We build range equipment and sell it through specialist dealers. Their military and police customers want a radio-controlled tracked vehicle that shuttles across a small-arms range, shows a pop-up target and drops it when hit.

1. The target faces sideways: a board of 0.65 x 1.5 m on two 50 x 50 mm wooden posts, 600 mm between centres, 3 kg in all. It must rise or drop within 1 s, in a cross breeze of 5 m/s, and hits must be sensed.
2. Speed is at least 7.5 km/h on the level. It must climb, turn and stand on a 15° slope.
3. The drive is rated 2,400 W in all, at 48 V, which our dealers already support.
4. Without a target it weighs no more than 170 kg and stays within 1,450 mm long, 1,250 mm wide and 700 mm high. It runs behind a bank of that height, which does the bullet-stopping.
5. Wet turf must carry it: ground pressure below 12 kPa, and 50 mm clear between the tracks.
6. A kerb puts 1,400 N on one end of a track. People push with 200 N on whatever stands out at the vehicle's ends and on the target mounts.
7. One charge lasts a three-hour session, moving half the time, with 300 showings.
8. If radio is lost at full speed it halts within 3 m. One stop button ends driving and lifting. Targets are changed with the lifter dead.
9. It lives outdoors in rain and mud. It needn't wade.
10. Dealers must be able to change a track, a drive motor or the lifter with hand tools.
11. We plan 200 a year, as a middle-priced product. We are a sheet-metal and welding firm with a small machine shop: there is no budget for moulds or press tools, and folds must come off an ordinary press brake.

# The design

I start with the mass, because every load follows from it. My tally of hull, tracks, motors and packs comes to about 185 kg, an estimate still to be weighed. That is over the 170 kg asked. With deck and lifter boxes in steel it would be 195 kg, and I size everything for that, or 1,913 N.

**Ground, tracks and pull**

The tracks touch the ground over the 735 mm between wheel centres. A 100 mm belt would press with 1,913 / (2 x 0.1 x 0.735) = 13.0 kPa, which is too much. A 150 mm belt gives 8.7 kPa, so I take a bought rubber track of 150 x 70 pitch x 31 links.

A 10-tooth sprocket moves 700 mm a turn. At 200 rpm that is 8.4 km/h. Each side gets a 1,200 W motor at 3,000 rpm and a 15:1 gearbox: 3.8 N m x 15 x 0.92 = 53 N m rated, 106 N m peak. The sprocket's pitch radius is 111 mm, so both sides pull 950 N continuously and 1,900 N at peak. A 15° slope asks 495 N, and rolling at a tenth of the weight about 185 N more. Turning on the spot with a friction of 0.6 adds about 255 N a side, which the peak covers.

Motors lying across the hull would be simplest. But adapter, gearbox, motor, brake and encoder add up to 348 mm a side, 696 mm for two, and there are only 592 mm between the wall plates. So the motors lie lengthwise on right-angle hypoid gearboxes with hollow outputs. Their spring-applied brakes of 4 N m hold 4 x 15 / 0.111 = 540 N a side.

The sprocket hangs 90 mm outside the middle of a 206 flanged bearing. With 1,400 N from a kerb and about 1,900 N of track pull and pretension, the resultant is 2,360 N. That bends the 30 mm shaft with 212 N m, or 80 MPa, which C45 carries easily as a single load. The gearbox is the shaft's other support, 97 mm inboard, and sees about 2.2 kN. I need its maker's agreement to that. The shaft's 25 mm neck beside it sees 107 N m, or 70 MPa, and 35 MPa of twist; fatigue at the sharp shoulder there must be worked out before release.

**Wheels that stay in line without springs**

At this speed I leave out suspension. Three nylon rollers a side turn on fixed axles in a folded channel. It rides hard, but there are no arms or pivots to wear.

Each front idler sits in a fork whose 60 x 40 x 3 tongue slides in a housing on that channel. An M12 jack screw sets the tension. A recoil spring would let a trapped stone pass, but it needs length that the jack and its spanner bay occupy, so the track stays stiff. What a trapped stone does to belt, fork and shaft has still to be worked out. With the fork fully forward, the kerb load acts 188 mm ahead of the housing: 263 N m on a section modulus of 7,160 mm³, or 37 MPa. The fork moves back 30 mm, which gives the loop 60 mm of slack for changing a track.

Each frame bolts to the hull at two places 300 mm apart, with four M10 screws at each. Fully forward, the idler is 540 mm ahead of the rear one, so the front one takes 1,400 x 540 / 300 = 2,520 N. Behind each mounting a 6 mm plate spreads the load, and a 40 x 40 x 2 cross tube joins left to right.

**A hull from the press brake**

Aluminium would be lighter. For the hull I choose S235 steel because it welds readily to the tubes and plates that carry the loads, and it takes knocks. The price is mass. The deck sheet and the lifter's boxes and lid have no steel welded to them, so they are aluminium 5052, which saves 10 kg. The deck's stiffeners stay steel, since the lifter's nuts are welded to them. Lifter and target weigh about 24 kg; a jolt of three times that puts 353 N on each edge of the deck, 55 mm from the stiffeners. That is 19 N m, or 62 MPa on a strip 300 mm wide, and 124 MPa if the off-centre lifter loads one edge alone, against a proof stress of about 160 MPa.

To shed the 15 kg still over the limit, tub and side walls must go to aluminium before release: they weigh about 31 kg, and two thirds of that, 20 kg, goes at equal thickness. The 5 kg to spare must cover thicker places and guards, so the whole has to be weighed again; strength and the joints to the steel plates have to be worked out, and the sheet costs more. The tub is one 2.5 mm sheet folded into floor, ends and rear slope, with 3 mm side walls welded on. Bend radii equal the sheet thickness throughout, and the tall lifter box has one side welded on because a full U is too deep for the brake.

The 2.5 mm deck slides in from the front under flanges on the side walls, and ten M6 screws draw it up against them. No cable passes through it, so after one signal plug is pulled it comes out with the lifter on it. Vents let heat out, so I don't call the hull watertight: four one-way valves drain the floor, and both control boards sit in sealed cases.

The bumper blades are 4 mm S355. A 200 N push at the blade's tip acts 207 mm outside the arm: 41 N m. A flat 50 mm strip would see 310 MPa; the folded lip brings the modulus there to about 225 mm³, and the stress to 184 MPa in simple bending, or about 220 MPa since the lopsided section also bends sideways. The side guards and sprockets are 450 HB wear plate, cut by laser and not hardened afterwards. Idlers and rollers are turned from cast nylon that has first been conditioned to outdoor damp, since it swells and would otherwise lose its fit on the bearings.

**Throwing a target in under a second**

The posts stand in two sockets on a crossbar, carried by a flap that tips outward over the left track. A motor directly on the flap's shaft would have to reverse every time and hold the target against the wind. Instead, a 24 V, 200 W worm gearmotor turns a crank one way only, and a link rocks the flap through 90°. Both ends are dead centres, where the target's push goes through the crank's axis. At 40 rpm half a turn takes 0.75 s.

The throw is 50 mm and the rocker 70.7 mm, so the rated 29 N m becomes about 41 N m on the flap at mid stroke when it drops, and 36 N m when it rises. There the target's weight asks 3 x 9.81 x 0.7 x sin 45° = 15 N m, the moving steelwork a few more, and a 5 m/s breeze on 0.98 m² about 16 N m, or more while the board swings against it. Starting and stopping the mass adds peaks that I estimate at 39 N m on the crank in still air, against 58 N m available. The breeze can add 13 N m or more, which leaves 6 N m at best: the stroke must be calculated with it, and the gearmotor enlarged if that falls short.

The crossbar works harder than the bumper blades. A 200 N push at the top of one socket acts 238 mm outside the bar's own screw: 48 N m on the 51 x 5 mm left beside its hole, or 224 MPa, with 73 MPa of twist. That is why it is S355.

The lifter draws up to 22 A, far beyond the 5 A converter in the hull, so it has its own 24 V, 10 Ah pack. The price is a second charger. The two charging sockets don't accept each other's plugs.

**Putting it together**

The welded hull, frames and forks are coated or plated first. Rollers go into the frames on the bench, and the frames bolt on from inside the hull. Forks and idlers follow, then gearmotors, bearings and sprockets. The track is hooked over the sprocket, levered onto the idler and tensioned before cover and guard close it in. Electrics and battery go in next, then deck, lifter and sockets. Control leads run over the cross tubes in clips. The hit sensor's lead is the only one that flexes in use, and has a slack loop at the flap's shaft.

**Check against the brief**

1. Target: posts and spacing fit. A shock sensor on the flap is there to count hits; whether it feels them through board and posts must be tested with live rounds. The stroke is 0.75 s nominal; ramps and breeze are to be calculated, then tested.
2. Speed: met, 8.4 km/h. The slope is met by calculation, with turning on it to be tested.
3. Power: met, two 1,200 W motors at 48 V.
4. Size: met, 1,296 x 1,094 x 588 mm over lips, screw heads and sockets. Mass: missed, about 185 kg against 170.
5. Ground: met, 8.7 kPa on average, and 59 mm under the drain valves. Outside the tracks the guards hang to 47.5 mm.
6. Kerb and push: to be tested. The pieces worked above hold by calculation; the shaft's fatigue, the rest of the load path and the gearbox's side load are unconfirmed, and must be settled before release.
7. Session: 191 N at 2.33 m/s takes about 560 W from the pack, so 1.5 h of motion uses 840 of 1,440 Wh. The 24 V converter, which feeds all brakes, the contactor and the boards, adds at most 120 W x 3 h = 360 Wh, leaving 240 Wh for its own losses. Even at 22 A for a full second each, the 600 strokes use 88 of 240 Wh. To be tested on soft ground.
8. Halting: the brakes drop after 0.5 s without radio, or 1.2 m, and need about 0.5 m more. To be tested. The stop button cuts both drives, and the lifter's relay is open while targets are changed.
9. Weather: the floor drains, and boards, contactor and lifter motor are sealed. Motor driver, converter, main fuse, both batteries, drive motors, crank sensors, stop button, switches and charging sockets have no sealing grade yet; they need one, or covers. Then to be tested.
10. Service: met by layout, with screws and a jack throughout. A drive motor lifts out once deck, battery and equipment plate are off, and on its side the guard, track, sprocket and flange bearing.
11. Tooling: met, with no moulds or press tools, if gaskets and foam pads are knife-cut; even steel-rule dies have no budget. Not costed: parts and hours at 200 a year must be, before release.

The gaps that flap and crossbar close as they swing are unguarded, so disarming matters. Before release they must get flexible guards, since the flap has to close on its buffers and can't leave room for a hand. Whether the guards fold flat enough must be tried: the crossbar comes down to 11 mm above the deck, and its screw heads to 3 mm. Stopped in mid stroke, a target that rested only on the worm's friction might sink. So the lifter's gearmotor has a spring-applied brake, which the lifter's board drops together with the relay. Only 6 mm is free behind the motor, so the brake sits on the worm's free end. Weight, steelwork and breeze ask about 35 N m on the flap, which is 28 N m on the crank and 0.5 N m at the worm; the brake holds 1 N m. The model still lacks three changes: its tub and side walls are steel, it has no flexible guards, and some of its electrics have neither sealing grade nor covers. A plywood board on full-length posts is too heavy for this lifter.

design.py (build123d, millimetres) builds the pieces and their assembly, and ends with product, the parts list, where each made piece names the folder of its shop programs. Its other words: bodies: what moves as one, the first standing still; joins: how the copies of a body hold; joints: a tree, each at 0 in the pose drawn; stops: copies that meet at the end of a range; loops: pins that close a linkage; couples: gears, screws, belts and cables; followers: pushed along until they touch; rolls: how it runs on the floor; cables: drawn only; order: each copy with the way it comes from, and how far; show: about six seconds of the product at work; along: threaded on before the wire is fixed; yearly: how many are made in a year; spec: the ratings, loads, sizes and flows of such a product; drives: what moves each axis; tools: tool points with their payload. Part 1 of 4:

FILE: design.py
"""Tracked robotic target vehicle: a welded sheet hull on two rubber tracks, with a pop-up target lifter on its deck.

x runs across (+x is the vehicle's left), y along it (the front is -y), z up from the floor.
"""

import math

from build123d import *


SIDES = (1, -1)  # left, right
PITCH = {3: 0.5, 4: 0.7, 5: 0.8, 6: 1, 8: 1.25, 10: 1.5, 12: 1.75}  # ISO coarse threads
CLEAR = {3: 3.4, 4: 4.5, 5: 5.5, 6: 6.6, 8: 9, 10: 11, 12: 13.5}  # ISO 273 medium
CLINCH = {4: (5.4, 7.9, 2), 6: (8.7, 11, 4)}  # self-clinching nuts: hole, body, height
RIVET_NUT = {4: (6, 9, 10, 4.5), 5: (7, 10, 12, 5.5)}  # blind rivet nuts: hole, head, shank, thread
RIVET_HEAD_T = 1
STANDOFF_HOLE = {4: 7.1, 6: 8.7}
STANDOFF_H = 12
CAP_HEAD = {4: (7, 3), 5: (8.5, 4), 6: (10, 5), 8: (13, 6), 10: (16, 8)}  # ISO 4762: head, key
BUTTON_HEAD = (10.5, 3.3, 4)  # ISO 7380 M6: head, height, key
WASHER = (6.4, 12, 1.6)  # ISO 7089 M6
LOCK_NUT = {6: (10, 5.2, 7), 8: (13, 6.8, 9.2)}  # ISO 7040: flats, hexagon, height
WELD_NUT = (14, 6.5)  # DIN 929 M8
GLAND_D, GLAND_FLATS, GLAND_H, GLAND_THREAD_L, GLAND_BORE, GLAND_HOLE, GLAND_NUT = 20, 25, 27, 9, 13, 20.2, (26, 6)  # M20 x 1.5
LEAD = 0.5  # lead-in chamfers
CENTRE_D = 4  # 60 degree centre holes
SEAM = 0.5  # gap between sheets that only meet
CUT_PLAY = 0.4  # of a laser-cut bore on its pilot
FOAM_T, FOAM_SQUEEZED = 6, 4  # pads and seals

# Hull
HULL_X, HULL_Y = 305, 470  # half width, half length
HULL_FLOOR, HULL_CREASE, DECK_Z = 70, 282, 355
SLOPE = 43
TUB_T, SIDE_T, DECK_T, GASKET_T = 2.5, 3, 2.5, 2
INSIDE_X, INSIDE_Z = HULL_X - SIDE_T, HULL_FLOOR + TUB_T
DECK_Y = HULL_Y - (DECK_Z - HULL_CREASE) / math.tan(math.radians(SLOPE))
SLOPE_L = (DECK_Z - HULL_CREASE) / math.sin(math.radians(SLOPE))
REAR_SLOPE, CREST_Z, RAMP_L, RAMP_ANGLE = 40, 349.5, 16, 30  # the rear slope ends under the deck, in a crest and a lead-in ramp
CREST_Y = HULL_Y - (CREST_Z - HULL_CREASE) / math.tan(math.radians(REAR_SLOPE))
DECK_LAP, DRIP_L, FRONT_TOP = 10, 5, 276.5  # the deck sheds its rain beyond the crest and the front wall
TAPE_FRONT, TAPE_REAR = 10, 5  # sponge tape over the crest, squeezed by a third
LEDGE_Y, LEDGE_H, LEDGE_T, LEDGE_DROP = 355, 12, 1.5, 1.5  # unscrewed, the deck sinks onto them and its gaskets come free
FLANGE_Z, FLANGE_W, FLANGE_R = DECK_Z + WASHER[2] + SIDE_T, 30, 12  # the side walls' top flanges lie over the deck
VENT_L, VENT_W, VENT_PITCH = 62, 3, 10
SLOPE_VENT_X, SIDE_VENT_Y, SIDE_VENT_Z = 146, 260, 312
EDGE_X, EDGE_PITCH = 288, 184
EDGE_YS = [k * EDGE_PITCH for k in range(-2, 3)]
RAIL_SCREWS = [(x, k * pitch) for x, pitch in ((217, 180), (190, 170)) for k in (-1.5, -0.5, 0.5, 1.5)]
BEAM_SCREWS = [(s * x, y) for s in SIDES for x, y in ((96, 325), (119, 300))]
RAIL_X0, RAIL_X1, RAIL_Y, STIFFENER_H = 130, 233, 284, 25  # deck stiffeners
BEAM_X, BEAM_Y0, BEAM_Y1 = 268, 286, 342
GASKET_W, GASKET_NIP = 22, 0.5  # a washer, held in each of its tight holes, stops the squeeze at a fifth
DRAIN_D, DRAIN_X, DRAIN_Y, VALVE_D, VALVE_L = 8, 270, 440, 12, 10  # one-way drains
CROSS_YS, CROSS, CROSS_WALL, CROSS_Z = (-165, 135), 40, 2, 102  # cross tubes between the track frames
DOUBLER_T, DOUBLER_Z0, CROSS_FLANGE_TOP, WALL_PLATE_L, WALL_PLATE_TOP = 6, 78, 184, 150, 192  # plates inside the side walls
DOUBLER_X = INSIDE_X - DOUBLER_T

# Bumpers
BLADE_X, BLADE_Y0, BLADE_W, BLADE_Z, BLADE_T = 298, 586, 46, 176, 4
LIP_X, LIP_L, LIP_ANGLE, LIP_R = 242, 17, 45, 6
BLADE_VENT_Y, BLADE_SLOT_X, BLADE_SLOT_YS, BLADE_SLOT = 605, 135, (596, 621), (18, 10)
ARM_X, ARM_W, ARM_H, ARM_WALL, ARM_Y1 = 81, 20, 40, 2, 628
ARM_TOP = BLADE_Z - BLADE_T
FOOT_T, FOOT_X0, FOOT_X1, FOOT_Z0, FOOT_Z1 = 4, 66, 134, 75, 174
FOOT_SCREW_X, FOOT_SCREW_ZS, FOOT_SLOT = 119, (90, 155), 15
GUSSET_T, GUSSET_L, GUSSET_H, GUSSET_X = 3, 42, 54, 84
END_RIB_W, END_RIB_COPE = 40, 10  # inside each end wall, level with the top of the bumper's feet
ARM_Y0 = HULL_Y + FOOT_T
ARM_L = ARM_Y1 - ARM_Y0

# Tracks, with steel cords and cores
TRACK_X, TRACK_W, TRACK_PITCH, LINKS, TEETH = 413, 150, 70, 31, 10
IDLER_R, BELT_T, LUG_H, CROWN = 100, 16, 19, (6, 45)  # the belt thins toward its edges
AXLE_Z = IDLER_R + BELT_T + LUG_H
CORD_R = TEETH * TRACK_PITCH / (2 * math.pi)
WHEELBASE = (LINKS - TEETH) * TRACK_PITCH / 2
IDLER_Y = -395
SPROCKET_Y = IDLER_Y + WHEELBASE
FIRST_LINK = 39  # behind the idler's top
LUG = [(68, 19), (68, 9), (50, 5), (41, -1), (41, -19), (31, -19), (30, -8), (20, -7), (20, 5), (32, 8), (48, 16)]  # a lug's sole: across, along
LUG_FLARE, LUG_ROOT = 6.5, 11  # flat flanks with sharp edges
SIPE_X0, SIPE_PITCH, SIPES, SIPE_W = 24, 6, 8, 2  # grooves in each lug's sole
RIB_FAN, RIB_W, BEAD_W = 2.5, 1.6, 2  # three ribs fan out down each lug's outer flank; a bead runs round the belt's middle
PAD_W, PAD_L, PAD_H = 40, 32, 4
HORN_GAP, HORN_W, HORN_L, HORN_H = 18, 10, 26, 18  # guide horns
CORE_R, CORE_L0, CORE_L1, POCKET_R = 90, 14, 24, 109  # drive bars between the horns
GROOVE_W, GROOVE_H, GROOVE_EDGE = 44, 20, 4  # in idlers and rollers

# Track frames
CHANNEL_W, CHANNEL_T, CHANNEL_Z0, CHANNEL_Y0, CHANNEL_Y1 = 136, 3, 58, -254, 220
STUB, STUB_WALL, STUB_Z = 40, 3, 144
CHANNEL_TOP = STUB_Z - STUB / 2
TONGUE_W, TONGUE_H, SLIDE_T, SLIDE_PLAY = 60, 40, 3, 1  # a tube that slides, greased, in a housing on the channel
SLIDE_Y0, SLIDE_Y1, SLIDE_W, SLIDE_H = -217, -60, TONGUE_W + SLIDE_PLAY + 2 * SLIDE_T, TONGUE_H + SLIDE_PLAY + SLIDE_T
SLIDE_Z = CHANNEL_TOP + (TONGUE_H + SLIDE_PLAY) / 2
MOUNT_T, MOUNT_L, MOUNT_H, MOUNT_DY, MOUNT_DZ = 10, 100, 80, 70, 52
GUARD_X, GUARD_T, GUARD_PAD_T, GUARD_PAD_L = 538, 3, 6, 48
STUB_X0, STUB_X1 = HULL_X + MOUNT_T, GUARD_X - GUARD_PAD_T
FRONT_STUB_L, GUARD_STUB_L = TRACK_X - SLIDE_W / 2 - STUB_X0, STUB_X1 - TRACK_X - SLIDE_W / 2
GUARD_DY, GUARD_DZ = 26, 22
GUARD_Y, GUARD_Z, GUARD_H, GUARD_TOP_Y, GUARD_LOW_Y = 470, 140, 185, 380, 405
RING_Y, RING_R, RING_ARC, OUTER_RING_R = 380, 39, 52, 66
GUARD_BARS = ((238, 76), (257, 38), (276, 18))  # upright slots: from the middle, length
DASH_Y, DASH_L, DASH_W, DASHES = -15, 40, 5, ((44, 23), (44, -17), (70, 3))
LONG_SLOT_Y, LONG_SLOT_Z, LONG_SLOT_L, GUARD_SLOT_W = 172, 75, 176, 4
TOP_RAIL_X, TOP_RAIL, TOP_RAIL_WALL, TOP_RAIL_Y = 509, 50, 2, -68
TOP_RAIL_FRONT, TOP_RAIL_REAR, TOP_RAIL_MITRE = -222, 10, 60  # its ends, from the cover's middle: clear of the yoke and of the jack's spanner
TOP_RAIL_Z = STUB_Z + STUB / 2 + TOP_RAIL / 2
COVER_T, COVER_L, COVER_H, COVER_PITCH, COVER_SINK_D = 4, 468, 30, 210, 9.2
COVER_Z = TOP_RAIL_Z + TOP_RAIL / 2 + RIVET_HEAD_T + COVER_T
BULKHEAD_T, WEEP_D = 12, 6
BULKHEAD_Y = SLIDE_Y1 + BULKHEAD_T  # its rear face

# Rollers
ROLLER_R, ROLLER_W, ROLLER_BORE, ROLLER_EDGE, ROLLER_YS = 40, 120, 28, 3, (-208, -15, 178)
ROLLER_Z = BELT_T + LUG_H + ROLLER_R
ROLLER_BEARING = (15, 35, 11, 21.4)  # 6202-2RS: bore, outside, width, inner ring
ROLLER_AXLE_D, ROLLER_AXLE_L, ROLLER_SCREW_L = 19, CHANNEL_W - 2 * CHANNEL_T, 150
ROLLER_SHRINK, ROLLER_SWELL = 0.4, 1.2  # the bearings float so far along the axle, as the nylon works
ROLLER_SHOULDER_L = ROLLER_W - 2 * ROLLER_BEARING[2] - ROLLER_SHRINK
ROLLER_SPACER_D, ROLLER_SPACER_L, SPACER_PLAY = 20, (ROLLER_AXLE_L - ROLLER_W - ROLLER_SWELL) / 2, 0.25
SLIP, KEYED_PLAY = 0.02, 0.04  # off a shaft that slides into a bearing; into a turned hub
GRIP = 0.2  # off a bearing's seat in cast nylon, which has swollen to outdoor damp before it is turned and grows 0.1 when hot

# Idlers and their tension forks
IDLER_W, IDLER_EDGE, IDLER_BORE = 182, 10, 38
RECESS_R0, RECESS_R1, RECESS_DEPTH, RECESS_FILLET, RECESS_EDGE = 42, 83, 48, 5, 5
IDLER_BEARING = (20, 47, 14, 28.6)  # 6204-2RS
FORK_H, FORK_BAR_T, FORK_BAR_WALL, FORK_BAR_Y = 50, 25, 2, -475
BAR_HOLE_D, BAR_HOLE_Y, BAR_HOLE_PITCH = 6, -460, 8
FORK_ARM_T, FORK_ARM_R, FORK_ARM_LAND, AXLE_NOSE_D, AXLE_SCREW_L = 8, 20, 4, 16, 25
FORK_PLAY = 0.6  # set by a gauge as the fork is welded; where the nylon swells more, the arm springs
IDLER_SPACER_BORE, IDLER_SPACER_D, IDLER_SPACER_L = 21, 28, 4
FORK_W = IDLER_W + 2 * IDLER_SPACER_L + FORK_PLAY
IDLER_AXLE_L = FORK_W + FORK_BAR_T + FORK_ARM_T
SLACKEN, TIGHTEN = 30, 10  # the slide's travel: the track's horns need 28 to pass the idler's rim
YOKE, YOKE_WALL, YOKE_Y = 40, 3, SLIDE_Y0 - SLACKEN  # square tube; its rear face
TONGUE_L, TONGUE_CAP_T, TONGUE_CAP_AT, SLIDE_STOP_AT, WEEP_AT = 153, 8, 150, 125, 15  # from the yoke
JACK_L, JACK_HEAD, JACK_NUT_H = 80, (18, 7.5), 10.8  # ISO 4017 and ISO 4032 M12
JACK_Y, JACK_Z = YOKE_Y + TONGUE_CAP_AT, CHANNEL_TOP + 24  # its tip; with the guard off, a spanner swings 40 degrees on head and lock nut

# Track drives
UCF_A, UCF_HUB_D, UCF_BOLTS, UCF_HOLE, UCF_FLANGE, UCF_HUB, UCF_MID = 108, 80, 83, 12, 14, 31, 18  # UCF206
UCF_SEAT, UCF_INNER_W, UCF_SHORT, UCF_RIM, UCF_GRUB_END = 62, 38.1, 15.9, 39.7, 5
SHAFT_D, SHAFT_END_D, SHAFT_HOLE, SHAFT_THREAD_L = 30, 25, 50, 25
SEAL_D, SEAL_W, SEAL_DEPTH = 47, 7, 7.5
ADAPTER, ADAPTER_T, ADAPTER_R, ADAPTER_BORE, PILOT_D, PILOT_H = 112, 24, 12, 42, 60, 5
GEAR_W, GEAR_HALF, GEAR_TOP, GEAR_OFFSET, GEAR_SPIGOT_D, GEAR_SPIGOT_H, GEAR_PCD, GEAR_THREAD_L = 92, 58, 100, 50, 70, 3, 85, 18
GEAR_SINK_D, GEAR_SINK, GEAR_RECESS = 14, 9, 4
GEAR_X = DOUBLER_X - ADAPTER_T - GEAR_W / 2
SLEEVE_D, SLEEVE_L, END_PLATE_D, END_PLATE_T = 40, GEAR_W + 2 * GEAR_SPIGOT_H, 36, 6
MOTOR_D, MOTOR_FLANGE_L, MOTOR_L, BRAKE_D, BRAKE_L, ENCODER_D, ENCODER_L = 110, 20, 150, 87, 42, 50, 20
MOTOR_BOX, MOTOR_BOX_AT = (50, 20, 60), 60  # terminal box, from the flange
DRIVE_KEY = (8, 7, 50, 4, 3.3)  # DIN 6885: width, height, length, depth in the shaft, in the hub
SPROCKET_T, SPROCKET_R, SPROCKET_PCD, SPROCKET_BOLTS, GAP_W0, GAP_W1 = 10, 108, 78, 6, 15, 46
WINDOW_D, WINDOW_R = 34, 72
HUB_D, HUB_L, HUB_FLANGE_D, HUB_FLANGE_T = 48, 60, 96, 10
HUB_X = TRACK_X - HUB_L / 2
HUB_SLEEVE_L, CAP_D, CAP_L, CAP_EDGE, CAP_SINK_D, CAP_SINK = 38, 64, 22, 2, 18, 11
CAP_X = HUB_X + HUB_L + HUB_SLEEVE_L
SHAFT_X0, SHAFT_X1, SHAFT_X2, SHAFT_X3 = GEAR_X - SLEEVE_L / 2 + 1, GEAR_X + SLEEVE_L / 2, HUB_X, CAP_X - 1  # ends and shoulders
SPROCKET_TURN = math.degrees((FIRST_LINK - WHEELBASE) % TRACK_PITCH / CORD_R)  # a gap meets each drive bar
DRIVE_RATIO, DRIVE_WATTS, DRIVE_RPM, DRIVE_YIELD = 15, 1200, 3000, 0.92

# Electrics in the hull
PACK_W, PACK_H, PACK_Y, TRAY_T, TRAY_H, TERMINAL_X, TERMINAL_Y = 240, 190, -15, 1.5, 35, 25, 85
PACK_Z = INSIDE_Z + TRAY_T
STRAP_X, STRAP_W, STRAP_T, STRAP_FOOT = 70, 40, 3, 12
CROSS_TOP = CROSS_Z + CROSS / 2 + RIVET_HEAD_T  # on the rivet nuts
CLIP_X, CLIP_D, CLIP_W, CLIP_T, CLIP_REACH, CLIP_END = 146, 16, 12, 1.4, 16, 22
CROSS_NUT_XS, STRAP_Z = (STRAP_X, CLIP_X - CLIP_REACH), PACK_Z + PACK_H + FOAM_SQUEEZED
PLATE_W, PLATE_L, PLATE_T, PLATE_Y, PLATE_DX, PLATE_DY = 300, 215, 6, 282, 276, 160
PLATE_Z = HULL_FLOOR + STANDOFF_H + PLATE_T
DEVICE_FOOT = 4
DRIVER, DRIVER_AT, DRIVER_DX, DRIVER_DY = (190, 130, 50), (0, 245), 178, 100
CONTACTOR_AT, CONTACTOR_DX, CONTACTOR_D, CONTACTOR_H = (-86, 352), 58, 44, 60
FUSE, FUSE_AT, FUSE_DX = (84, 32, 26), (0, 352), 72
CONVERTER, CONVERTER_AT, CONVERTER_DX = (76, 58, 28), (88, 352), 66
BOARD_L, BOARD_W, BOARD_T, BOARD_DX, BOARD_DY, BOARD_HOLE = 100, 70, 1.6, 90, 60, 3.2
PCB_BOX, PCB_LID_H, PCB_WALL, PCB_POST_D, PCB_BOSS_D, PCB_BOSS_H = (130, 94, 45), 12, 2.5, 10, 8, 8  # a sealed case for each board
PCB_EAR, PCB_EAR_T, PCB_SCREW_DX, PCB_SCREW_DY, PCB_GLAND_X, PCB_GLAND_Z = 14, 3, 145, 50, 25, 28
HULL_BOARD_AT, RECEIVER, RECEIVER_AT = (0, -330), (45, 28, 16), (0, CROSS_YS[0], CROSS_Z + CROSS / 2)
BOARD_PLUG_Y, BOARD_PLUG_H = 26, 9
BOARD_PLUGS = {
    **{name: (16 * (k - 2), BOARD_PLUG_Y) for k, name in enumerate(("supply", "stop", "out 1", "out 2", "out 3"))},
    **{name: (13 * k - 32.5, -BOARD_PLUG_Y) for k, name in enumerate(("bus 1", "bus 2", "radio", "in 1", "in 2", "in 3"))},
}
POST_D, POST_H, POST_PITCH, DRIVER_POST_Y, DRIVER_POST_PITCH = 8, 10, 24, 50, 20  # terminal posts
STOP_X, STOP_HOLE, ANTENNA_X, ANTENNA_D, ANTENNA_H = -70, 22.3, -245, 46, 15
NECK_D, NECK_L, PANEL_NUT, ISOLATOR_X, ISOLATOR_D, ISOLATOR_L, REAR_CHARGE_X, REAR_Z = 22, 13, (26, 6), 30, 48, 40, -70, 225
STOP_RISE, STOP_TRAVEL, STOP_DEEP = 39, 5, 47
SIGNAL_X, REAR_CHARGE_CAP, CHARGE_FUSE = -150, (32, 26, 20), (36, 16, 14)

# Lifter
BASE_X0, BASE_X1, BASE_Y, BASE_T, BASE_GAP, BASE_SPACER_D = -168, 172, 148, 5, FOAM_SQUEEZED, 22
BASE_SCREW_X, BASE_SCREW_Y = 150, 135
BASE_Z = DECK_Z + BASE_GAP + BASE_T
CASE_T = 1.5
BOX_X0, BOX_X1, BOX_Y, BOX_TOP = -164, 160, 119, 542
BOX_FOOT_X, BOX_FOOT_W, BOX_SCREW_X, BOX_SCREW_Y = 132, 21, 100, 131
REST_X0, REST_X1, STAY_HOLE_Z = 35, 97, 507
LID_Z, LID_X0, LID_X1, LID_SKIRT, LID_WASHER_T = 559, -166, 162, 13, WASHER[2]
LID_Y = BOX_Y + LID_WASHER_T + CASE_T
HINGE_X, HINGE_Z, EAR_W, EAR_DROP, LID_OPEN = -150, 533, 28, 9, 117
TRAY_X0, TRAY_X1, TRAY_TOP, TRAY_SKIRT, TRAY_SCREW_XS, TRAY_SCREW_Z, TRAY_SLOT = -110, 149, 528, 25, (-82, 118), 516, 20
PIVOT_X, PIVOT_Z, PIVOT_D = 174, 387, 20
PIVOT_PLAY, SWING = 0.05, 90  # from upright to flat
FLAP_X, FLAP_T, FLAP_Y, FLAP_Z0, FLAP_Z1 = 170, 6, 115, 407, 503
FLAP_IN = FLAP_X - FLAP_T
FLAP_SLOT_YS, FLAP_SLOT_Z0, FLAP_SLOT_Z1, SENSOR_SCREW_Z = (-60, -43), 455, 490, 461
HIT_SENSOR = (30, 32, 15)
CHEEK_T, CHEEK_R, CHEEK_DEPTH, PIN_D, PIN_L = 10, 16, 16, 4, 30
LUG_T, LUG_R, LUG_Y, LUG_BACK, LUG_TOP = 12, 17, 97, 128, 482  # bearing lugs
PIVOT_BUSH = (20, 23, 11.5, 30, 1.5)  # bore, outside, length, flange, its thickness
BUFFER_D, BUFFER_H, BUFFER_STUD, BUFFER_Z, BUFFER_SQUEEZE = 15, 15, 13, 470, 1
BUFFER_X = FLAP_IN - BUFFER_H + BUFFER_SQUEEZE
THROW, LINK_L, LINK_T, LINK_W, LINK_TILT = 50, 140, 8, 24, 5  # crank and link, both ends at dead centre
ROCKER_R = THROW / math.sin(math.radians(SWING / 2))
ROCKER_AT = Vector(PIVOT_X, 0, PIVOT_Z) + Vector(ROCKER_R, 0, 0).rotate(Axis.Y, LINK_TILT - 90 - SWING / 2)
STROKE = Vector(1, 0, 0).rotate(Axis.Y, LINK_TILT)
CRANK_AT = ROCKER_AT - STROKE * (LINK_L - THROW)
CRANK_PIN_AT = ROCKER_AT - STROKE * LINK_L
CRANK_Y, CRANK_T, CRANK_HUB_R, CRANK_TIP_R, CRANK_BORE, ROCKER_T = -4, 25, 20, 16, 18, 15
CRANK_KEY = (6, 6, 22, 3.5, 2.8)  # DIN 6885
LINK_BUSH, SHOULDER_L = (10, 12, 9, 18, 1), 10
BRACKET_Y, BRACKET_T, BRACKET_X, BRACKET_RISE = 35, 6, 76, 42
WORM_HALF, WORM_W, WORM_OFFSET, WORM_SPIGOT_D, WORM_PCD, WORM_THREAD_L = 48, 76, 40, 60, 75, 12
WORM_SPIGOT_H, WORM_COLLAR_D, WORM_DROP = 3, 25, 76
LIFT_MOTOR_D, LIFT_MOTOR_L = 70, 147
LIFT_BRAKE_D, LIFT_BRAKE_L = 52, 34  # on the worm's free end, between gearbox and bearing lug
LIFT_RATIO, LIFT_WATTS, LIFT_RPM, LIFT_YIELD = 60, 200, 2400, 0.6
PROBE_R, PROBE_L, PROBE_GAP = 60, 45, 1  # inductive sensors
LIFTER_BOARD_AT, RELAY_AT, RELAY, RELAY_REACH, RELAY_PLUG_H = (-80, -69), (20, -42), 28, 22, 12
LIFT_DRIVER, LIFT_DRIVER_AT, LIFT_DRIVER_DX = (76, 58, 28), (86, -82), 66
LEAD_CLIP_D, LEAD_CLIP_W, LEAD_CLIP_T, LEAD_CLIP_REACH, LEAD_CLIP_END = 3, 10, 1.2, 9.5, 14.5  # P-clips for the hit sensor's lead
LEAD_CLIP_ATS = ((95, -40), (30, -10))  # behind its slack loop, and under the crank
POWER_GLAND_AT, SIGNAL_GLAND_AT = (20, 392), (-125, 465)  # in the tall box's front and rear
SOCKET_FLANGE_T, PLUG_D, PLUG_L, PLUG_NOSE, PLUG_ELBOW, PLUG_REACH = 2, 26, 30, 10, 17, 36  # the lifter's two plugs
BAR_SPACER_D, BAR_SPACER_L, BAR_SCREW_Y = 42, 20, 62
BAR_X = FLAP_X + BAR_SPACER_L
BAR_L, BAR_H, BAR_T, BAR_Z = 660, 60, 5, 433
SOCKET, SOCKET_WALL, SOCKET_H, SOCKET_PITCH = 60, 2, 185, 32  # for posts of 50 x 50
SOCKET_Y, SOCKET_Z0 = (BAR_L - SOCKET) / 2, BAR_Z - BAR_H / 2
SEAT_W, SEAT_T, SEAT_Z0, SEAT_Z1 = 53, 3, 405, 466  # the post's seat in its socket
KNOB_X, KNOB_Z, KNOB_D, KNOB_H, KNOB_HUB_D, KNOB_STUD = 106, 560, 40, 26, 14, 30  # DIN 6336
LOW_X, LOW_Y0, LOW_Y1, LOW_H, LOW_FOOT = 128, -276, -188, 100, 30
LOW_SCREW_X, LOW_SCREW_YS = 145, (-255, -203)
SWITCH_X, SWITCH_Z, SWITCH_BEZEL, SWITCH_HOLE, SWITCH_DEPTH, ROCKER_SWITCH = 4, 416, (64, 27, 5), (58, 22), 16, (26, 15)
SWITCH_PIVOT = 3
CHARGE_X, CHARGE_Z, CHARGE_D, CHARGE_CAP = -64, 425, 40, (36, 24, 26)
LOW_PACK, PACK_PAD, PACK_PLAY = (200, 55, LOW_H - CASE_T - FOAM_SQUEEZED), (190, 40), 1
LOW_PACK_X, LOW_PACK_Y = LOW_X - 2 * CASE_T - LOW_PACK[0] / 2, LOW_Y1 - CASE_T - LOW_PACK[1] / 2
DIVIDER_X, DIVIDER_W, POWER_SOCKET_AT = LOW_PACK_X - LOW_PACK[0] / 2 - PACK_PLAY, 40, (-103, 385)  # the socket's bay beside the pack
PACK_STOP_W, PACK_STOP_H, PACK_STOP_PITCH, PACK_STOP_Z = 80, 20, 44, 391
PACK_STOP_L = LOW_Y1 - LOW_Y0 - 2 * CASE_T - LOW_PACK[1] - PACK_PLAY

UP, DOWN, FRONT, REAR, LEFT, RIGHT = (0, 0, 1), (0, 0, -1), (0, -1, 0), (0, 1, 0), (1, 0, 0), (-1, 0, 0)
ON, UNDER = (Align.CENTER, Align.CENTER, Align.MIN), (Align.CENTER, Align.CENTER, Align.MAX)


def at(point, axis=UP, x=None):
    """A place whose z points along axis."""
    return Location(Plane(origin=point, z_dir=axis, x_dir=x or (REAR if abs(axis[0]) > 0.9 else LEFT)))


def across(x, y, z):
    """The place of a plate that stands lengthwise: its x is the vehicle's y, its y is up."""
    return at((x, y, z), LEFT)


def facing(x, y, z):
    """The place of a plate that faces the front: its x is the vehicle's x, its y is up."""
    return at((x, y, z), FRONT)


def grid(dx, dy, about=(0, 0)):
    return [(about[0] + i * dx / 2, about[1] + j * dy / 2) for i in SIDES for j in SIDES]


def ring(d, count, start=0):
    return [(d / 2 * math.cos(a), d / 2 * math.sin(a)) for a in (math.radians(start + 360 * k / count) for k in range(count))]


def on_slope(x, drop=0, angle=SLOPE):
    """The middle of the front slope at x, in a frame that lies drop above the floor."""
    return Pos(0, -HULL_Y, HULL_CREASE - drop) * Rot(angle, 0, 0) * Pos(x, SLOPE_L / 2, 0)


def on_rear_slope(x, drop=0):
    return Rot(0, 0, 180) * on_slope(-x, drop, REAR_SLOPE)


def beside(points, gap, closed=False):
    """The mitred line that runs gap to the left of the given one."""
    points, out = [Vector(*p) for p in points], []
    for k, p in enumerate(points):
        legs = [(points[k - 1], p)] * (closed or k > 0) + [(p, points[(k + 1) % len(points)])] * (closed or k < len(points) - 1)
        left = [Vector(a.Y - b.Y, b.X - a.X).normalized() for a, b in legs]
        q = p + (left[0] + left[-1]) * (gap / (1 + left[0].dot(left[-1])))
        out.append((q.X, q.Y))
    return out


def outline(points, radius=0, corners=None):
    """A polygon; radius rounds the corners with the numbers given, or all."""
    with BuildSketch() as shape:
        with BuildLine():
            Polyline(*points, close=True)
        make_face()
        if radius:
            fillet([shape.vertices().sort_by_distance((*points[k], 0))[0] for k in corners or range(len(points))], radius)
    return shape.sketch


def folded(points, t, r=None):
    """The section of a bent sheet: points on one face, the metal to their left, inside radius r or t."""
    other, inside = beside(points, t), r or t
    with BuildSketch() as section:
        add(outline(points + other[::-1]))
        for a, b, c, twin in zip(points, points[1:], points[2:], other[1:]):
            turns_left = (b[0] - a[0]) * (c[1] - b[1]) > (b[1] - a[1]) * (c[0] - b[0])
            for corner, outer in ((b, turns_left), (twin, not turns_left)):
                fillet(section.vertices().sort_by_distance((*corner, 0))[0], inside + t * outer)
    return section.sketch


def downhill(point, length, angle):
    """The point that lies length further on and angle below level; a negative length goes to the front."""
    return (point[0] + length * math.cos(math.radians(angle)), point[1] - abs(length) * math.sin(math.radians(angle)))


def tube(w, h, wall):
    with BuildSketch() as section:
        RectangleRounded(w, h, 1.5 * wall)
        RectangleRounded(w - 2 * wall, h - 2 * wall, 0.5 * wall, mode=Mode.SUBTRACT)
    return section.sketch


def vents(pitch=VENT_PITCH):
    with BuildSketch() as slots:
        with GridLocations(0, pitch, 1, 3):
            SlotOverall(VENT_L, VENT_W)
    return slots.sketch


def holes(places, d, depth):
    """Holes of the piece in work; each place looks out of its face."""
    with Locations(*places):
        Cylinder(d / 2, depth, align=UNDER, mode=Mode.SUBTRACT)


def drill_point(d):
    return d / 2 / math.tan(math.radians(59))


def blind_holes(places, d, depth):
    holes(places, d, depth)
    with Locations(*places), Locations((0, 0, -depth)):
        Cone(0, d / 2, drill_point(d), align=UNDER, mode=Mode.SUBTRACT)


def blind_threads(places, d, depth):
    """Tapped holes, drilled three pitches deeper than the thread."""
    blind_holes(places, tap_drill(d), depth + 3 * PITCH[d])
    holes(places, d, depth)


def centre_hole(z):
    """In the upper end of a shaft that is turned on the tailstock."""
    with Locations((0, 0, z)):
        Cone(0, CENTRE_D / 2, CENTRE_D / 2 / math.tan(math.radians(30)), align=UNDER, mode=Mode.SUBTRACT)


def tap_drill(d):
    return round(d - PITCH[d] + 0.01, 1)


def rims(part, *diameters):
    return part.edges().filter_by(GeomType.CIRCLE).filter_by(lambda e: any(abs(2 * e.radius - d) < 0.001 for d in diameters))


def sleeve(bore, outside, length):
    with BuildPart() as part:
        Cylinder(outside / 2, length, align=ON)
        Hole(bore / 2)
        chamfer(rims(part, bore, outside), LEAD)
    return part.part


# ---------------------------------------------------------------- hull

FOOT_SCREWS = [(s * FOOT_SCREW_X, z) for s in SIDES for z in FOOT_SCREW_ZS]
MOUNT_SCREWS = [p for y in CROSS_YS for p in grid(MOUNT_DY, MOUNT_DZ, (y, STUB_Z))]
LOW_SCREWS = [(s * LOW_SCREW_X, y) for s in SIDES for y in LOW_SCREW_YS]
BASE_SCREWS = grid(2 * BASE_SCREW_X, 2 * BASE_SCREW_Y)
PLATE_SCREWS = grid(PLATE_DX, PLATE_DY, (0, PLATE_Y))
HULL_CASE_SCREWS, DRAINS = grid(PCB_SCREW_DX, PCB_SCREW_DY, HULL_BOARD_AT), grid(2 * DRAIN_X, 2 * DRAIN_Y)
EDGE_SCREWS = [(s * EDGE_X, y) for s in SIDES for y in EDGE_YS]
STIFFENER_SCREWS = [(s * x, s * y) for s in SIDES for x, y in RAIL_SCREWS] + [(s * x, s * y) for s in SIDES for x, y in BEAM_SCREWS]


def make_tub():
    """Floor, both upright ends and the rear slope."""
    crest = (CREST_Y, CREST_Z - HULL_FLOOR)
    section = [(-HULL_Y, FRONT_TOP - HULL_FLOOR), (-HULL_Y, 0), (HULL_Y, 0), (HULL_Y, HULL_CREASE - HULL_FLOOR), crest, downhill(crest, -RAMP_L, RAMP_ANGLE)]
    with BuildPart() as tub:
        extrude(Plane.YZ * folded(section, TUB_T), amount=INSIDE_X, both=True)
        holes([at((x, s * HULL_Y, z - HULL_FLOOR), (0, s, 0)) for s in SIDES for x, z in FOOT_SCREWS], CLEAR[8], TUB_T)
        holes([at((x, HULL_Y, REAR_Z - HULL_FLOOR), REAR) for x in (ISOLATOR_X, REAR_CHARGE_X)], STOP_HOLE, TUB_T)
        holes([on_rear_slope(x, HULL_FLOOR) for x in (STOP_X, SIGNAL_X)], STOP_HOLE, TUB_T)
        holes([on_rear_slope(ANTENNA_X, HULL_FLOOR)], CLEAR[10], TUB_T)
        for spots, d in ((PLATE_SCREWS, STANDOFF_HOLE[6]), (HULL_CASE_SCREWS, STANDOFF_HOLE[4]), (DRAINS, DRAIN_D)):
            holes([(x, y, TUB_T) for x, y in spots], d, TUB_T)
    return tub.part


def make_left_side():
    """The origin is the middle of the outer face's lower edge."""
    crease, top = HULL_CREASE - HULL_FLOOR, FLANGE_Z - HULL_FLOOR
    bend = top - 2 * SIDE_T
    with BuildPart() as side:
        with BuildSketch(Plane.YZ):
            Polygon((-HULL_Y, 0), (HULL_Y, 0), (HULL_Y, crease), (DECK_Y, bend), (-DECK_Y, bend), (-HULL_Y, crease), align=None)
            with Locations((SPROCKET_Y, AXLE_Z - HULL_FLOOR)):
                Circle(SHAFT_HOLE / 2, mode=Mode.SUBTRACT)
            with Locations(*[(y, z - HULL_FLOOR) for y, z in MOUNT_SCREWS + grid(UCF_BOLTS, UCF_BOLTS, (SPROCKET_Y, AXLE_Z))]):
                Circle(CLEAR[10] / 2, mode=Mode.SUBTRACT)
            with Locations(*[(s * SIDE_VENT_Y, SIDE_VENT_Z - HULL_FLOOR) for s in SIDES]):
                add(vents(), mode=Mode.SUBTRACT)
        extrude(amount=-SIDE_T)
        extrude(Plane.XZ * folded([(0, bend - SIDE_T), (0, top), (-FLANGE_W, top)], SIDE_T), amount=DECK_Y, both=True)
        fillet(side.edges().filter_by(Axis.Z).group_by(Axis.X)[0], FLANGE_R)
        holes([(EDGE_X - HULL_X, y, top) for y in EDGE_YS], CLEAR[6], SIDE_T)
    return side.part


def make_right_side():
    with BuildPart() as side:
        add(make_left_side())
        mirror(about=Plane.YZ, mode=Mode.REPLACE)
    return side.part


def make_cross_tube():
    with BuildPart() as cross:
        extrude(Plane.YZ * tube(CROSS, CROSS, CROSS_WALL), amount=DOUBLER_X, both=True)
        holes([(s * x, 0, CROSS / 2) for s in SIDES for x in CROSS_NUT_XS], RIVET_NUT[5][0], CROSS_WALL)  # for straps and cable clips
    return cross.part


def make_cross_flange():
    with BuildPart() as flange:
        with BuildSketch():
            with Locations((0, (DOUBLER_Z0 + CROSS_FLANGE_TOP) / 2 - STUB_Z)):
                RectangleRounded(MOUNT_L, CROSS_FLANGE_TOP - DOUBLER_Z0, DOUBLER_T)
            with Locations(*grid(MOUNT_DY, MOUNT_DZ)):
                Circle(CLEAR[10] / 2, mode=Mode.SUBTRACT)
        extrude(amount=DOUBLER_T / 2, both=True)
    return flange.part


def make_wall_plate():
    """It stands on the floor, which takes the track's pull from it."""
    half, foot, top = WALL_PLATE_L / 2, INSIDE_Z - AXLE_Z, WALL_PLATE_TOP - AXLE_Z
    with BuildPart() as plate:
        with BuildSketch():
            add(outline([(-half, foot), (half, foot), (half, top), (-half, top)], DOUBLER_T, (2, 3)))
            Circle((PILOT_D + CUT_PLAY) / 2, mode=Mode.SUBTRACT)
            with Locations(*grid(UCF_BOLTS, UCF_BOLTS)):
                Circle(CLEAR[10] / 2, mode=Mode.SUBTRACT)
        extrude(amount=DOUBLER_T / 2, both=True)
    return plate.part


def make_end_rib():
    """Leads the bumper's load to the side walls; its cut corners clear their seams. The origin is on top, at the end wall."""
    with BuildPart() as rib:
        with BuildSketch() as strip:
            Rectangle(2 * INSIDE_X, END_RIB_W, align=(Align.CENTER, Align.MIN))
            chamfer(strip.vertices().group_by(Axis.Y)[0], END_RIB_COPE)
        extrude(amount=-TUB_T)
    return rib.part


def make_deck_ledge():
    """Carries the unscrewed deck, and is a gutter under its edge and nuts; the origin is between its top edges."""
    half = INSIDE_X - EDGE_X
    with BuildPart() as ledge:
        extrude(Plane.XZ * folded([(-half, 0), (-half, -LEDGE_H), (half, -LEDGE_H), (half, 0)], LEDGE_T), amount=LEDGE_Y, both=True)
    return ledge.part


def make_deck():
    """Deck and front slope; it slides in on the ledges, under the side flanges, and its screws draw it up against them."""
    with BuildPart() as deck:
        section = [(CREST_Y + DECK_LAP, 0), (-DECK_Y, 0), downhill((-HULL_Y, HULL_CREASE - DECK_Z), -DRIP_L, SLOPE)]
        extrude(Plane.YZ * folded(section, DECK_T), amount=INSIDE_X - SEAM, both=True)
        for s in SIDES:
            extrude(on_slope(s * SLOPE_VENT_X, DECK_Z) * vents(), amount=-DECK_T, mode=Mode.SUBTRACT)
        holes(EDGE_SCREWS, CLINCH[6][0], DECK_T)
        holes(STIFFENER_SCREWS + LOW_SCREWS, CLEAR[6], DECK_T)
        holes(BASE_SCREWS, CLEAR[8], DECK_T)
    return deck.part


def make_deck_rail():
    with BuildPart() as rail:
        extrude(Plane.XZ * folded([(0, -STIFFENER_H), (0, 0), (RAIL_X0 - RAIL_X1, 0)], DECK_T), amount=RAIL_Y, both=True)
        holes([(x - RAIL_X1, y) for x, y in RAIL_SCREWS + [(LOW_SCREW_X, s * y) for s in SIDES for y in LOW_SCREW_YS]], CLINCH[6][0], DECK_T)
        holes([(BASE_SCREW_X - RAIL_X1, s * BASE_SCREW_Y) for s in SIDES], CLEAR[8], DECK_T)
    return rail.part


def make_deck_beam():
    with BuildPart() as beam:
        extrude(Plane.YZ * folded([(0, -STIFFENER_H), (0, 0), (BEAM_Y0 - BEAM_Y1, 0)], DECK_T), amount=BEAM_X, both=True)
        holes([(x, y - BEAM_Y1) for x, y in BEAM_SCREWS], CLINCH[6][0], DECK_T)
    return beam.part


def make_deck_gasket():
    with BuildPart() as gasket:
        with BuildSketch():
            RectangleRounded(GASKET_W, 2 * (DECK_Y - DECK_T), GASKET_W / 2 - 1)
            with Locations(*[(0, y) for y in EDGE_YS]):
                Circle((WASHER[1] - GASKET_NIP) / 2, mode=Mode.SUBTRACT)
        extrude(amount=GASKET_T)
    return gasket.part


def make_rear_seal():
    """Sponge tape, stuck over the crest of the rear slope; the origin is on the crest."""
    section = [downhill((0, 0), -TAPE_FRONT, RAMP_ANGLE), (0, 0), downhill((0, 0), TAPE_REAR, REAR_SLOPE)]
    with BuildPart() as seal:
        extrude(Plane.YZ * folded(section, FOAM_T, 2 * TUB_T), amount=INSIDE_X - SEAM, both=True)
    return seal.part


# ---------------------------------------------------------------- bumpers


def make_bumper_blade():
    """The origin is the middle of the top face's rear edge."""
    fold = -BLADE_W - BLADE_T
    lip = (fold - LIP_L * math.cos(math.radians(LIP_ANGLE)), -LIP_L * math.sin(math.radians(LIP_ANGLE)))
    with BuildPart() as blade:
        extrude(Plane.YZ * folded([(0, 0), (fold, 0), lip], BLADE_T), amount=LIP_X, both=True)
        fillet(blade.edges().filter_by(lambda e: abs(e.length - BLADE_T) < 0.001).sort_by(Axis.Y)[:2], LIP_R)
        with BuildSketch():
            SlotOverall(2 * BLADE_X, 2 * BLADE_W)
            split(bisect_by=Plane.XZ, keep=Keep.TOP)
        extrude(amount=-BLADE_T)
        with BuildSketch():
            with Locations((0, BLADE_Y0 - BLADE_VENT_Y)):
                add(vents())
            with Locations(*[(s * BLADE_SLOT_X, BLADE_Y0 - y) for s in SIDES for y in BLADE_SLOT_YS]):
                SlotOverall(*BLADE_SLOT)
        extrude(amount=-BLADE_T, mode=Mode.SUBTRACT)
    return blade.part


def make_bumper_arm():
    with BuildPart() as arm:
        extrude(Plane.XZ * tube(ARM_W, ARM_H, ARM_WALL), amount=ARM_L)
    return arm.part


def make_bumper_foot():
    with BuildPart() as foot:
        with BuildSketch():
            RectangleRounded(FOOT_X1 - FOOT_X0, FOOT_Z1 - FOOT_Z0, FOOT_T, align=Align.MIN)
            with Locations(*[(FOOT_SCREW_X - FOOT_X0, z - FOOT_Z0) for z in FOOT_SCREW_ZS]):
                SlotOverall(FOOT_SLOT, CLEAR[8], mode=Mode.SUBTRACT)
        extrude(amount=FOOT_T / 2, both=True)
    return foot.part


def make_bumper_gusset():
    toe = 2 * GUSSET_T
    with BuildPart() as gusset:
        extrude(outline([(0, 0), (-GUSSET_L, 0), (-GUSSET_L, -toe), (-toe, -GUSSET_H), (0, -GUSSET_H)]), amount=GUSSET_T / 2, both=True)
    return gusset.part


# ---------------------------------------------------------------- track frames


def make_roller_channel():
    half, leg = CHANNEL_W / 2, CHANNEL_TOP - CHANNEL_Z0
    with BuildPart() as channel:
        extrude(Plane.XZ * folded([(half, -leg), (half, 0), (-half, 0), (-half, -leg)], CHANNEL_T), amount=CHANNEL_Y0 - CHANNEL_Y1)
        holes([at((half, y - CHANNEL_Y0, ROLLER_Z - CHANNEL_TOP), LEFT) for y in ROLLER_YS], CLEAR[8], CHANNEL_W)
        holes([(0, SLIDE_Y1 - WEEP_AT - CHANNEL_Y0, 0)], WEEP_D, CHANNEL_T)  # drains the slide
    return channel.part


def stub(length):
    with BuildPart() as part:
        extrude(Plane.YZ * tube(STUB, STUB, STUB_WALL), amount=length)
    return part.part


def make_rear_stub():
    return stub(STUB_X1 - STUB_X0)


def make_front_stub():
    """From the hull to the slide housing."""
    return stub(FRONT_STUB_L)


def make_guard_stub():
    """From the slide housing to the side guard."""
    return stub(GUARD_STUB_L)


def make_slide_housing():
    """The channel is its floor; the head of the fork's stop screw runs in one of its slots. The origin is on top of its mouth."""
    half, slot = SLIDE_W / 2, CAP_HEAD[6][0] + SLIDE_PLAY
    first, last = SLIDE_STOP_AT - SLACKEN - TIGHTEN - CAP_HEAD[6][0] / 2, SLIDE_STOP_AT + slot
    with BuildPart() as housing:
        extrude(Plane.XZ * folded([(half, -SLIDE_H), (half, 0), (-half, 0), (-half, -SLIDE_H)], SLIDE_T), amount=SLIDE_Y0 - SLIDE_Y1)
        with BuildSketch(Plane.YZ), Locations(((first + last) / 2, SLIDE_Z - CHANNEL_TOP - SLIDE_H)):
            SlotOverall(last - first, slot)
        extrude(amount=half, both=True, mode=Mode.SUBTRACT)
    return housing.part


def make_stub_flange():
    with BuildPart() as flange:
        with BuildSketch():
            RectangleRounded(MOUNT_L, MOUNT_H, MOUNT_T)
            with Locations(*grid(MOUNT_DY, MOUNT_DZ)):
                Circle(10 / 2, mode=Mode.SUBTRACT)  # M10
        extrude(amount=MOUNT_T / 2, both=True)
    return flange.part


def make_guard_pad():
    with BuildPart() as pad:
        with BuildSketch():
            RectangleRounded(GUARD_PAD_L, STUB, STUB_WALL)
            with Locations(*grid(GUARD_DY, GUARD_DZ)):
                Circle(6 / 2, mode=Mode.SUBTRACT)  # M6
        extrude(amount=GUARD_PAD_T / 2, both=True)
    return pad.part


def make_top_rail():
    """The origin is under the cover's middle screw."""
    half, lean = TOP_RAIL / 2, TOP_RAIL * math.tan(math.radians(TOP_RAIL_MITRE))
    with BuildPart() as rail:
        extrude(Plane.XZ.offset(-TOP_RAIL_REAR) * tube(TOP_RAIL, TOP_RAIL, TOP_RAIL_WALL), amount=TOP_RAIL_REAR - TOP_RAIL_FRONT)
        extrude(Plane.YZ * outline([(TOP_RAIL_FRONT, half), (TOP_RAIL_FRONT, -half), (TOP_RAIL_FRONT + lean, -half)]), amount=half, both=True, mode=Mode.SUBTRACT)
        holes([(0, y, half) for y in (-COVER_PITCH, 0)], RIVET_NUT[4][0], TOP_RAIL_WALL)
    return rail.part


def make_rail_block():
    """Stands on the rear stub, under the cover's last screw."""
    with BuildPart() as block:
        extrude(Plane.XZ * tube(TOP_RAIL, TOP_RAIL, TOP_RAIL_WALL), amount=STUB / 2, both=True)
        holes([(0, TOP_RAIL_Y + COVER_PITCH - CROSS_YS[1], TOP_RAIL / 2)], RIVET_NUT[4][0], TOP_RAIL_WALL)
    return block.part


def make_frame_cover():
    half = COVER_L / 2
    with BuildPart() as cover:
        extrude(Plane.YZ * folded([(half, -COVER_H), (half, 0), (-half, 0), (-half, -COVER_H)], COVER_T), amount=TOP_RAIL / 2, both=True)
        with GridLocations(0, COVER_PITCH, 1, 3):
            CounterSinkHole(CLEAR[4] / 2, COVER_SINK_D / 2, COVER_T, 90)  # ISO 10642 M4
    return cover.part


def make_bulkhead():
    """Closes the slide housing and is the jack screw's nut; the origin is the middle of its foot."""
    half = SLIDE_W / 2
    with BuildPart() as bulkhead:
        with BuildSketch():
            add(outline([(-half, 0), (half, 0), (half, SLIDE_H), (-half, SLIDE_H)], 2 * SLIDE_T, (2, 3)))
            with Locations((0, JACK_Z - CHANNEL_TOP)):
                Circle(12 / 2, mode=Mode.SUBTRACT)  # M12
        extrude(amount=BULKHEAD_T / 2, both=True)
    return bulkhead.part


GUARD_SCREWS = grid(GUARD_DY, GUARD_DZ, (CROSS_YS[0], STUB_Z))
GUARD_CAP_SCREWS = grid(GUARD_DY, GUARD_DZ, (CROSS_YS[1], STUB_Z))[2:]  # the rear pad takes two


def make_side_guard():
    top = GUARD_H / 2
    with BuildPart() as guard:
        with BuildSketch():
            with BuildLine():
                for s in SIDES:
                    ThreePointArc((s * GUARD_TOP_Y, top), (s * GUARD_Y, 0), (s * GUARD_LOW_Y, -top))
                Line((GUARD_TOP_Y, top), (-GUARD_TOP_Y, top))
                Line((GUARD_LOW_Y, -top), (-GUARD_LOW_Y, -top))
            make_face()
            for y, radius, turn in ((-RING_Y, RING_R, 0), (RING_Y, RING_R, 0), (RING_Y, OUTER_RING_R, 45)):
                for quarter in range(4):
                    arc = Edge.make_circle(radius, Plane(origin=(y, AXLE_Z - GUARD_Z, 0)), turn + 90 * quarter - RING_ARC / 2, turn + 90 * quarter + RING_ARC / 2)
                    SlotArc(arc, GUARD_SLOT_W, mode=Mode.SUBTRACT)
            for y, length in GUARD_BARS:
                with GridLocations(2 * y, 0, 2, 1):
                    SlotOverall(length, GUARD_SLOT_W, rotation=90, mode=Mode.SUBTRACT)
            with Locations(*[(DASH_Y + s * y, z) for s in SIDES for y, z in DASHES]):
                SlotOverall(DASH_L, DASH_W, mode=Mode.SUBTRACT)
            with Locations(*[(s * LONG_SLOT_Y, LONG_SLOT_Z - GUARD_Z) for s in SIDES]):
                SlotOverall(LONG_SLOT_L, GUARD_SLOT_W, mode=Mode.SUBTRACT)
            with Locations(*[(y, z - GUARD_Z) for y, z in GUARD_SCREWS + GUARD_CAP_SCREWS]):
                Circle(CLEAR[6] / 2, mode=Mode.SUBTRACT)
        extrude(amount=GUARD_T / 2, both=True)
    return guard.part


def wheel_section(radius, width, bore, bearing, edge):
    """Half a grooved wheel with a bearing seat in each face, from its middle outward."""
    face, seat, floor = width / 2, (bearing[1] - GRIP) / 2, width / 2 - bearing[2]
    half = [(radius - GROOVE_H, GROOVE_W / 2), (radius, GROOVE_W / 2), (radius, face), (seat + 2 * LEAD, face), (seat, face - 2 * LEAD), (seat, floor), (bore / 2, floor)]
    points = half + [(r, -z) for r, z in half[::-1]]
    with BuildSketch() as section:
        add(outline(points))
        for k, size in ((1, GROOVE_EDGE), (2, edge)):  # the groove's edges are rounded, so that the horns don't climb them
            fillet([section.vertices().sort_by_distance((*points[i], 0))[0] for i in (k, -1 - k)], size)
    return section.sketch


def make_roller():
    with BuildPart() as roller:
        revolve(Plane.XZ * wheel_section(ROLLER_R, ROLLER_W, ROLLER_BORE, ROLLER_BEARING, ROLLER_EDGE), Axis.Z)
    return roller.part

def make_roller_axle():
    """One screw from outboard goes right through it and clamps it between the channel's legs."""
    with BuildPart() as axle:
        Cylinder((ROLLER_BEARING[0] - SLIP) / 2, ROLLER_AXLE_L)
        Cylinder(ROLLER_AXLE_D / 2, ROLLER_SHOULDER_L)
        Hole(CLEAR[8] / 2)
        ends = axle.edges().filter_by(GeomType.CIRCLE).group_by(Axis.Z)
        chamfer([*ends[0], *ends[-1]], LEAD)
    return axle.part


def make_roller_spacer():
    return sleeve(ROLLER_BEARING[0] + SPACER_PLAY, ROLLER_SPACER_D, ROLLER_SPACER_L)


def make_idler():
    with BuildPart() as idler:
        revolve(Plane.XZ * wheel_section(IDLER_R, IDLER_W, IDLER_BORE, IDLER_BEARING, IDLER_EDGE), Axis.Z)
        for s in SIDES:
            face, floor = s * IDLER_W / 2, s * (IDLER_W / 2 - RECESS_DEPTH)
            recess = outline([(RECESS_R0, face), (RECESS_R0, floor), (RECESS_R1, floor), (RECESS_R1, face)], RECESS_FILLET, (1, 2))
            revolve(Plane.XZ * recess, Axis.Z, mode=Mode.SUBTRACT)
        lips = rims(idler, 2 * RECESS_R0, 2 * RECESS_R1).group_by(Axis.Z)
        fillet([*lips[0], *lips[-1]], RECESS_EDGE)
    return idler.part


def make_idler_axle():
    """Its nose goes into the fork's arm, and its shoulder stops there."""
    with BuildPart() as axle:
        Cylinder((AXLE_NOSE_D - KEYED_PLAY) / 2, FORK_ARM_T, align=ON)
        with Locations((0, 0, FORK_ARM_T)):
            Cylinder((IDLER_BEARING[0] - SLIP) / 2, IDLER_AXLE_L - FORK_ARM_T, align=ON)
        chamfer([rims(axle, AXLE_NOSE_D - KEYED_PLAY).sort_by(Axis.Z)[0], *rims(axle, IDLER_BEARING[0] - SLIP)], 2 * LEAD)
        centre_hole(IDLER_AXLE_L)
    return axle.part


def make_idler_spacer():
    """Welded inside the fork; it faces the bearing's inner ring."""
    return make_ring(IDLER_SPACER_BORE, IDLER_SPACER_D, IDLER_SPACER_L)


def make_fork_bar():
    """The outer arm of the tension fork, an open tube; the origin is on the idler's axis."""
    with BuildPart() as bar:
        extrude(Plane.XZ.offset(IDLER_Y - FORK_BAR_Y) * tube(FORK_BAR_T, FORK_H, FORK_BAR_WALL), amount=FORK_BAR_Y - YOKE_Y)
        holes([at((FORK_BAR_T / 2, 0, 0), LEFT)], IDLER_BEARING[0], FORK_BAR_T)
        holes([at((0, 0, -FORK_H / 2), DOWN)], CLEAR[8], FORK_BAR_WALL)  # for the axle's set screw
        holes([(s * BAR_HOLE_PITCH / 2, BAR_HOLE_Y - IDLER_Y - s * BAR_HOLE_PITCH / 2, FORK_H / 2) for s in SIDES], BAR_HOLE_D, FORK_H)
    return bar.part


def make_fork_arm():
    """The origin is on the idler's axis."""
    tail, low, top = YOKE_Y - IDLER_Y, *(SLIDE_Z - AXLE_Z + s * (YOKE / 2 + FORK_ARM_LAND) for s in (-1, 1))
    with BuildPart() as arm:
        with BuildSketch():
            Circle(FORK_ARM_R)
            Polygon((0, -FORK_ARM_R), (tail - YOKE, low), (tail, low), (tail, top), (tail - YOKE, top), (0, FORK_ARM_R), align=None)
            Circle(AXLE_NOSE_D / 2, mode=Mode.SUBTRACT)
        extrude(amount=FORK_ARM_T / 2, both=True)
    return arm.part


def make_yoke():
    with BuildPart() as yoke:
        extrude(Plane.YZ * tube(YOKE, YOKE, YOKE_WALL), amount=FORK_W / 2, both=True)
        holes([at((s * (FORK_W / 2 - WEEP_AT), 0, -YOKE / 2), DOWN) for s in SIDES], WEEP_D, YOKE_WALL)
    return yoke.part


def make_fork_tongue():
    """Welded all round to the yoke; the origin is there."""
    with BuildPart() as tongue:
        extrude(Plane.XZ * tube(TONGUE_W, TONGUE_H, SLIDE_T), amount=-TONGUE_L)
        holes([at((TONGUE_W / 2, SLIDE_STOP_AT, 0), LEFT)], 6, TONGUE_W)  # M6 for the stop screw, on either side
        holes([at((0, WEEP_AT, -TONGUE_H / 2), DOWN)], WEEP_D, SLIDE_T)
    return tongue.part


def make_tongue_cap():
    """Welded in the tongue's end; the jack screw bears on it."""
    with BuildPart() as cap:
        with BuildSketch():
            RectangleRounded(TONGUE_W - 2 * SLIDE_T, TONGUE_H - 2 * SLIDE_T, SLIDE_T / 2)
        extrude(amount=TONGUE_CAP_T)
    return cap.part


def along_track(s):
    """The place of a link, s along the cords from the idler's top."""
    bow = math.pi * CORD_R
    lap, s = divmod(s, WHEELBASE + bow)
    half = Pos(0, min(s, WHEELBASE), 0) * Rot(-math.degrees(max(s - WHEELBASE, 0) / CORD_R), 0, 0)
    return Pos(0, WHEELBASE, 0) * Rot(180, 0, 0) * half if lap else half


def make_track():
    """The origin is the idler's middle."""
    tread = IDLER_R + BELT_T
    root, top = tread - LUG_ROOT, tread + LUG_H
    flank, rib = (Vector(*LUG[0]) + Vector(*LUG[1])) / 2, Rectangle(RIB_W, RIB_W, rotation=45)
    with BuildPart() as lugs:
        for s in SIDES:
            sole = [(s * x, y) for x, y in LUG]
            loft([Pos(0, 0, root) * outline(beside(sole, s * LUG_FLARE, True)), Pos(0, 0, top) * outline(sole)], ruled=True)
            for k in (-1, 0, 1):
                head = Vector(s * flank.X, flank.Y + k * RIB_FAN, top - RIB_W)
                foot = Vector(s * (flank.X + LUG_FLARE - RIB_W / 2), flank.Y + 3 * k * RIB_FAN, root + RIB_W)
                loft([Pos(foot) * rib, Pos(head) * rib], ruled=True)
            with BuildSketch(Plane.XZ), Locations(*[(s * (SIPE_X0 + k * SIPE_PITCH), top) for k in range(SIPES)]):
                RegularPolygon(SIPE_W / 2, 4)
            extrude(amount=TRACK_PITCH / 2, both=True, mode=Mode.SUBTRACT)
        with Locations((0, 0, tread - 2)):
            Box(PAD_W, PAD_L, PAD_H + 2, align=ON)
    with BuildPart() as core:
        extrude(Plane.YZ * outline([(-CORE_L1 / 2, POCKET_R + 0.5), (-CORE_L0 / 2, CORE_R), (CORE_L0 / 2, CORE_R), (CORE_L1 / 2, POCKET_R + 0.5)]), amount=HORN_GAP / 2 + 1, both=True)
        horn = outline([(-HORN_L / 2, IDLER_R + 2), (-HORN_L / 4, IDLER_R - HORN_H), (HORN_L / 4, IDLER_R - HORN_H), (HORN_L / 2, IDLER_R + 2)])
        for s in SIDES:
            extrude(Plane.YZ.offset(s * (HORN_GAP + HORN_W) / 2) * horn, amount=HORN_W / 2, both=True)
    with BuildPart() as track:
        half = [(HORN_GAP / 2, POCKET_R), (HORN_GAP / 2, IDLER_R), (TRACK_W / 2, IDLER_R), (TRACK_W / 2, tread - CROWN[0]), (TRACK_W / 2 - CROWN[1], tread), (BEAD_W / 2, tread)]
        section = Plane.XZ * outline(half + [(0, tread + BEAD_W / 2)] + [(-x, r) for x, r in half[::-1]])
        for turn in (Pos(), along_track(LINKS * TRACK_PITCH / 2)):
            extrude(turn * section, amount=WHEELBASE, dir=turn.y_axis.direction)
            revolve(turn * section, turn.x_axis, 180)
        with Locations(*[along_track(FIRST_LINK + k * TRACK_PITCH) for k in range(LINKS)]):
            add([lugs.part, core.part])
    return track.part


# ---------------------------------------------------------------- track drives


def keyway_in_shaft(place, key):
    """Cuts a closed keyway; the place lies on the shaft's crown."""
    with BuildSketch() as slot:
        SlotOverall(key[2], key[0])
    extrude(place * slot.sketch, amount=-key[3], mode=Mode.SUBTRACT)


def keyed_bore(d, key):
    with BuildSketch() as bore:
        Circle(d / 2)
        Rectangle(d / 2 + key[4], key[0], align=(Align.MIN, Align.CENTER))
    return bore.sketch


KEY_XS = (GEAR_X, TRACK_X)
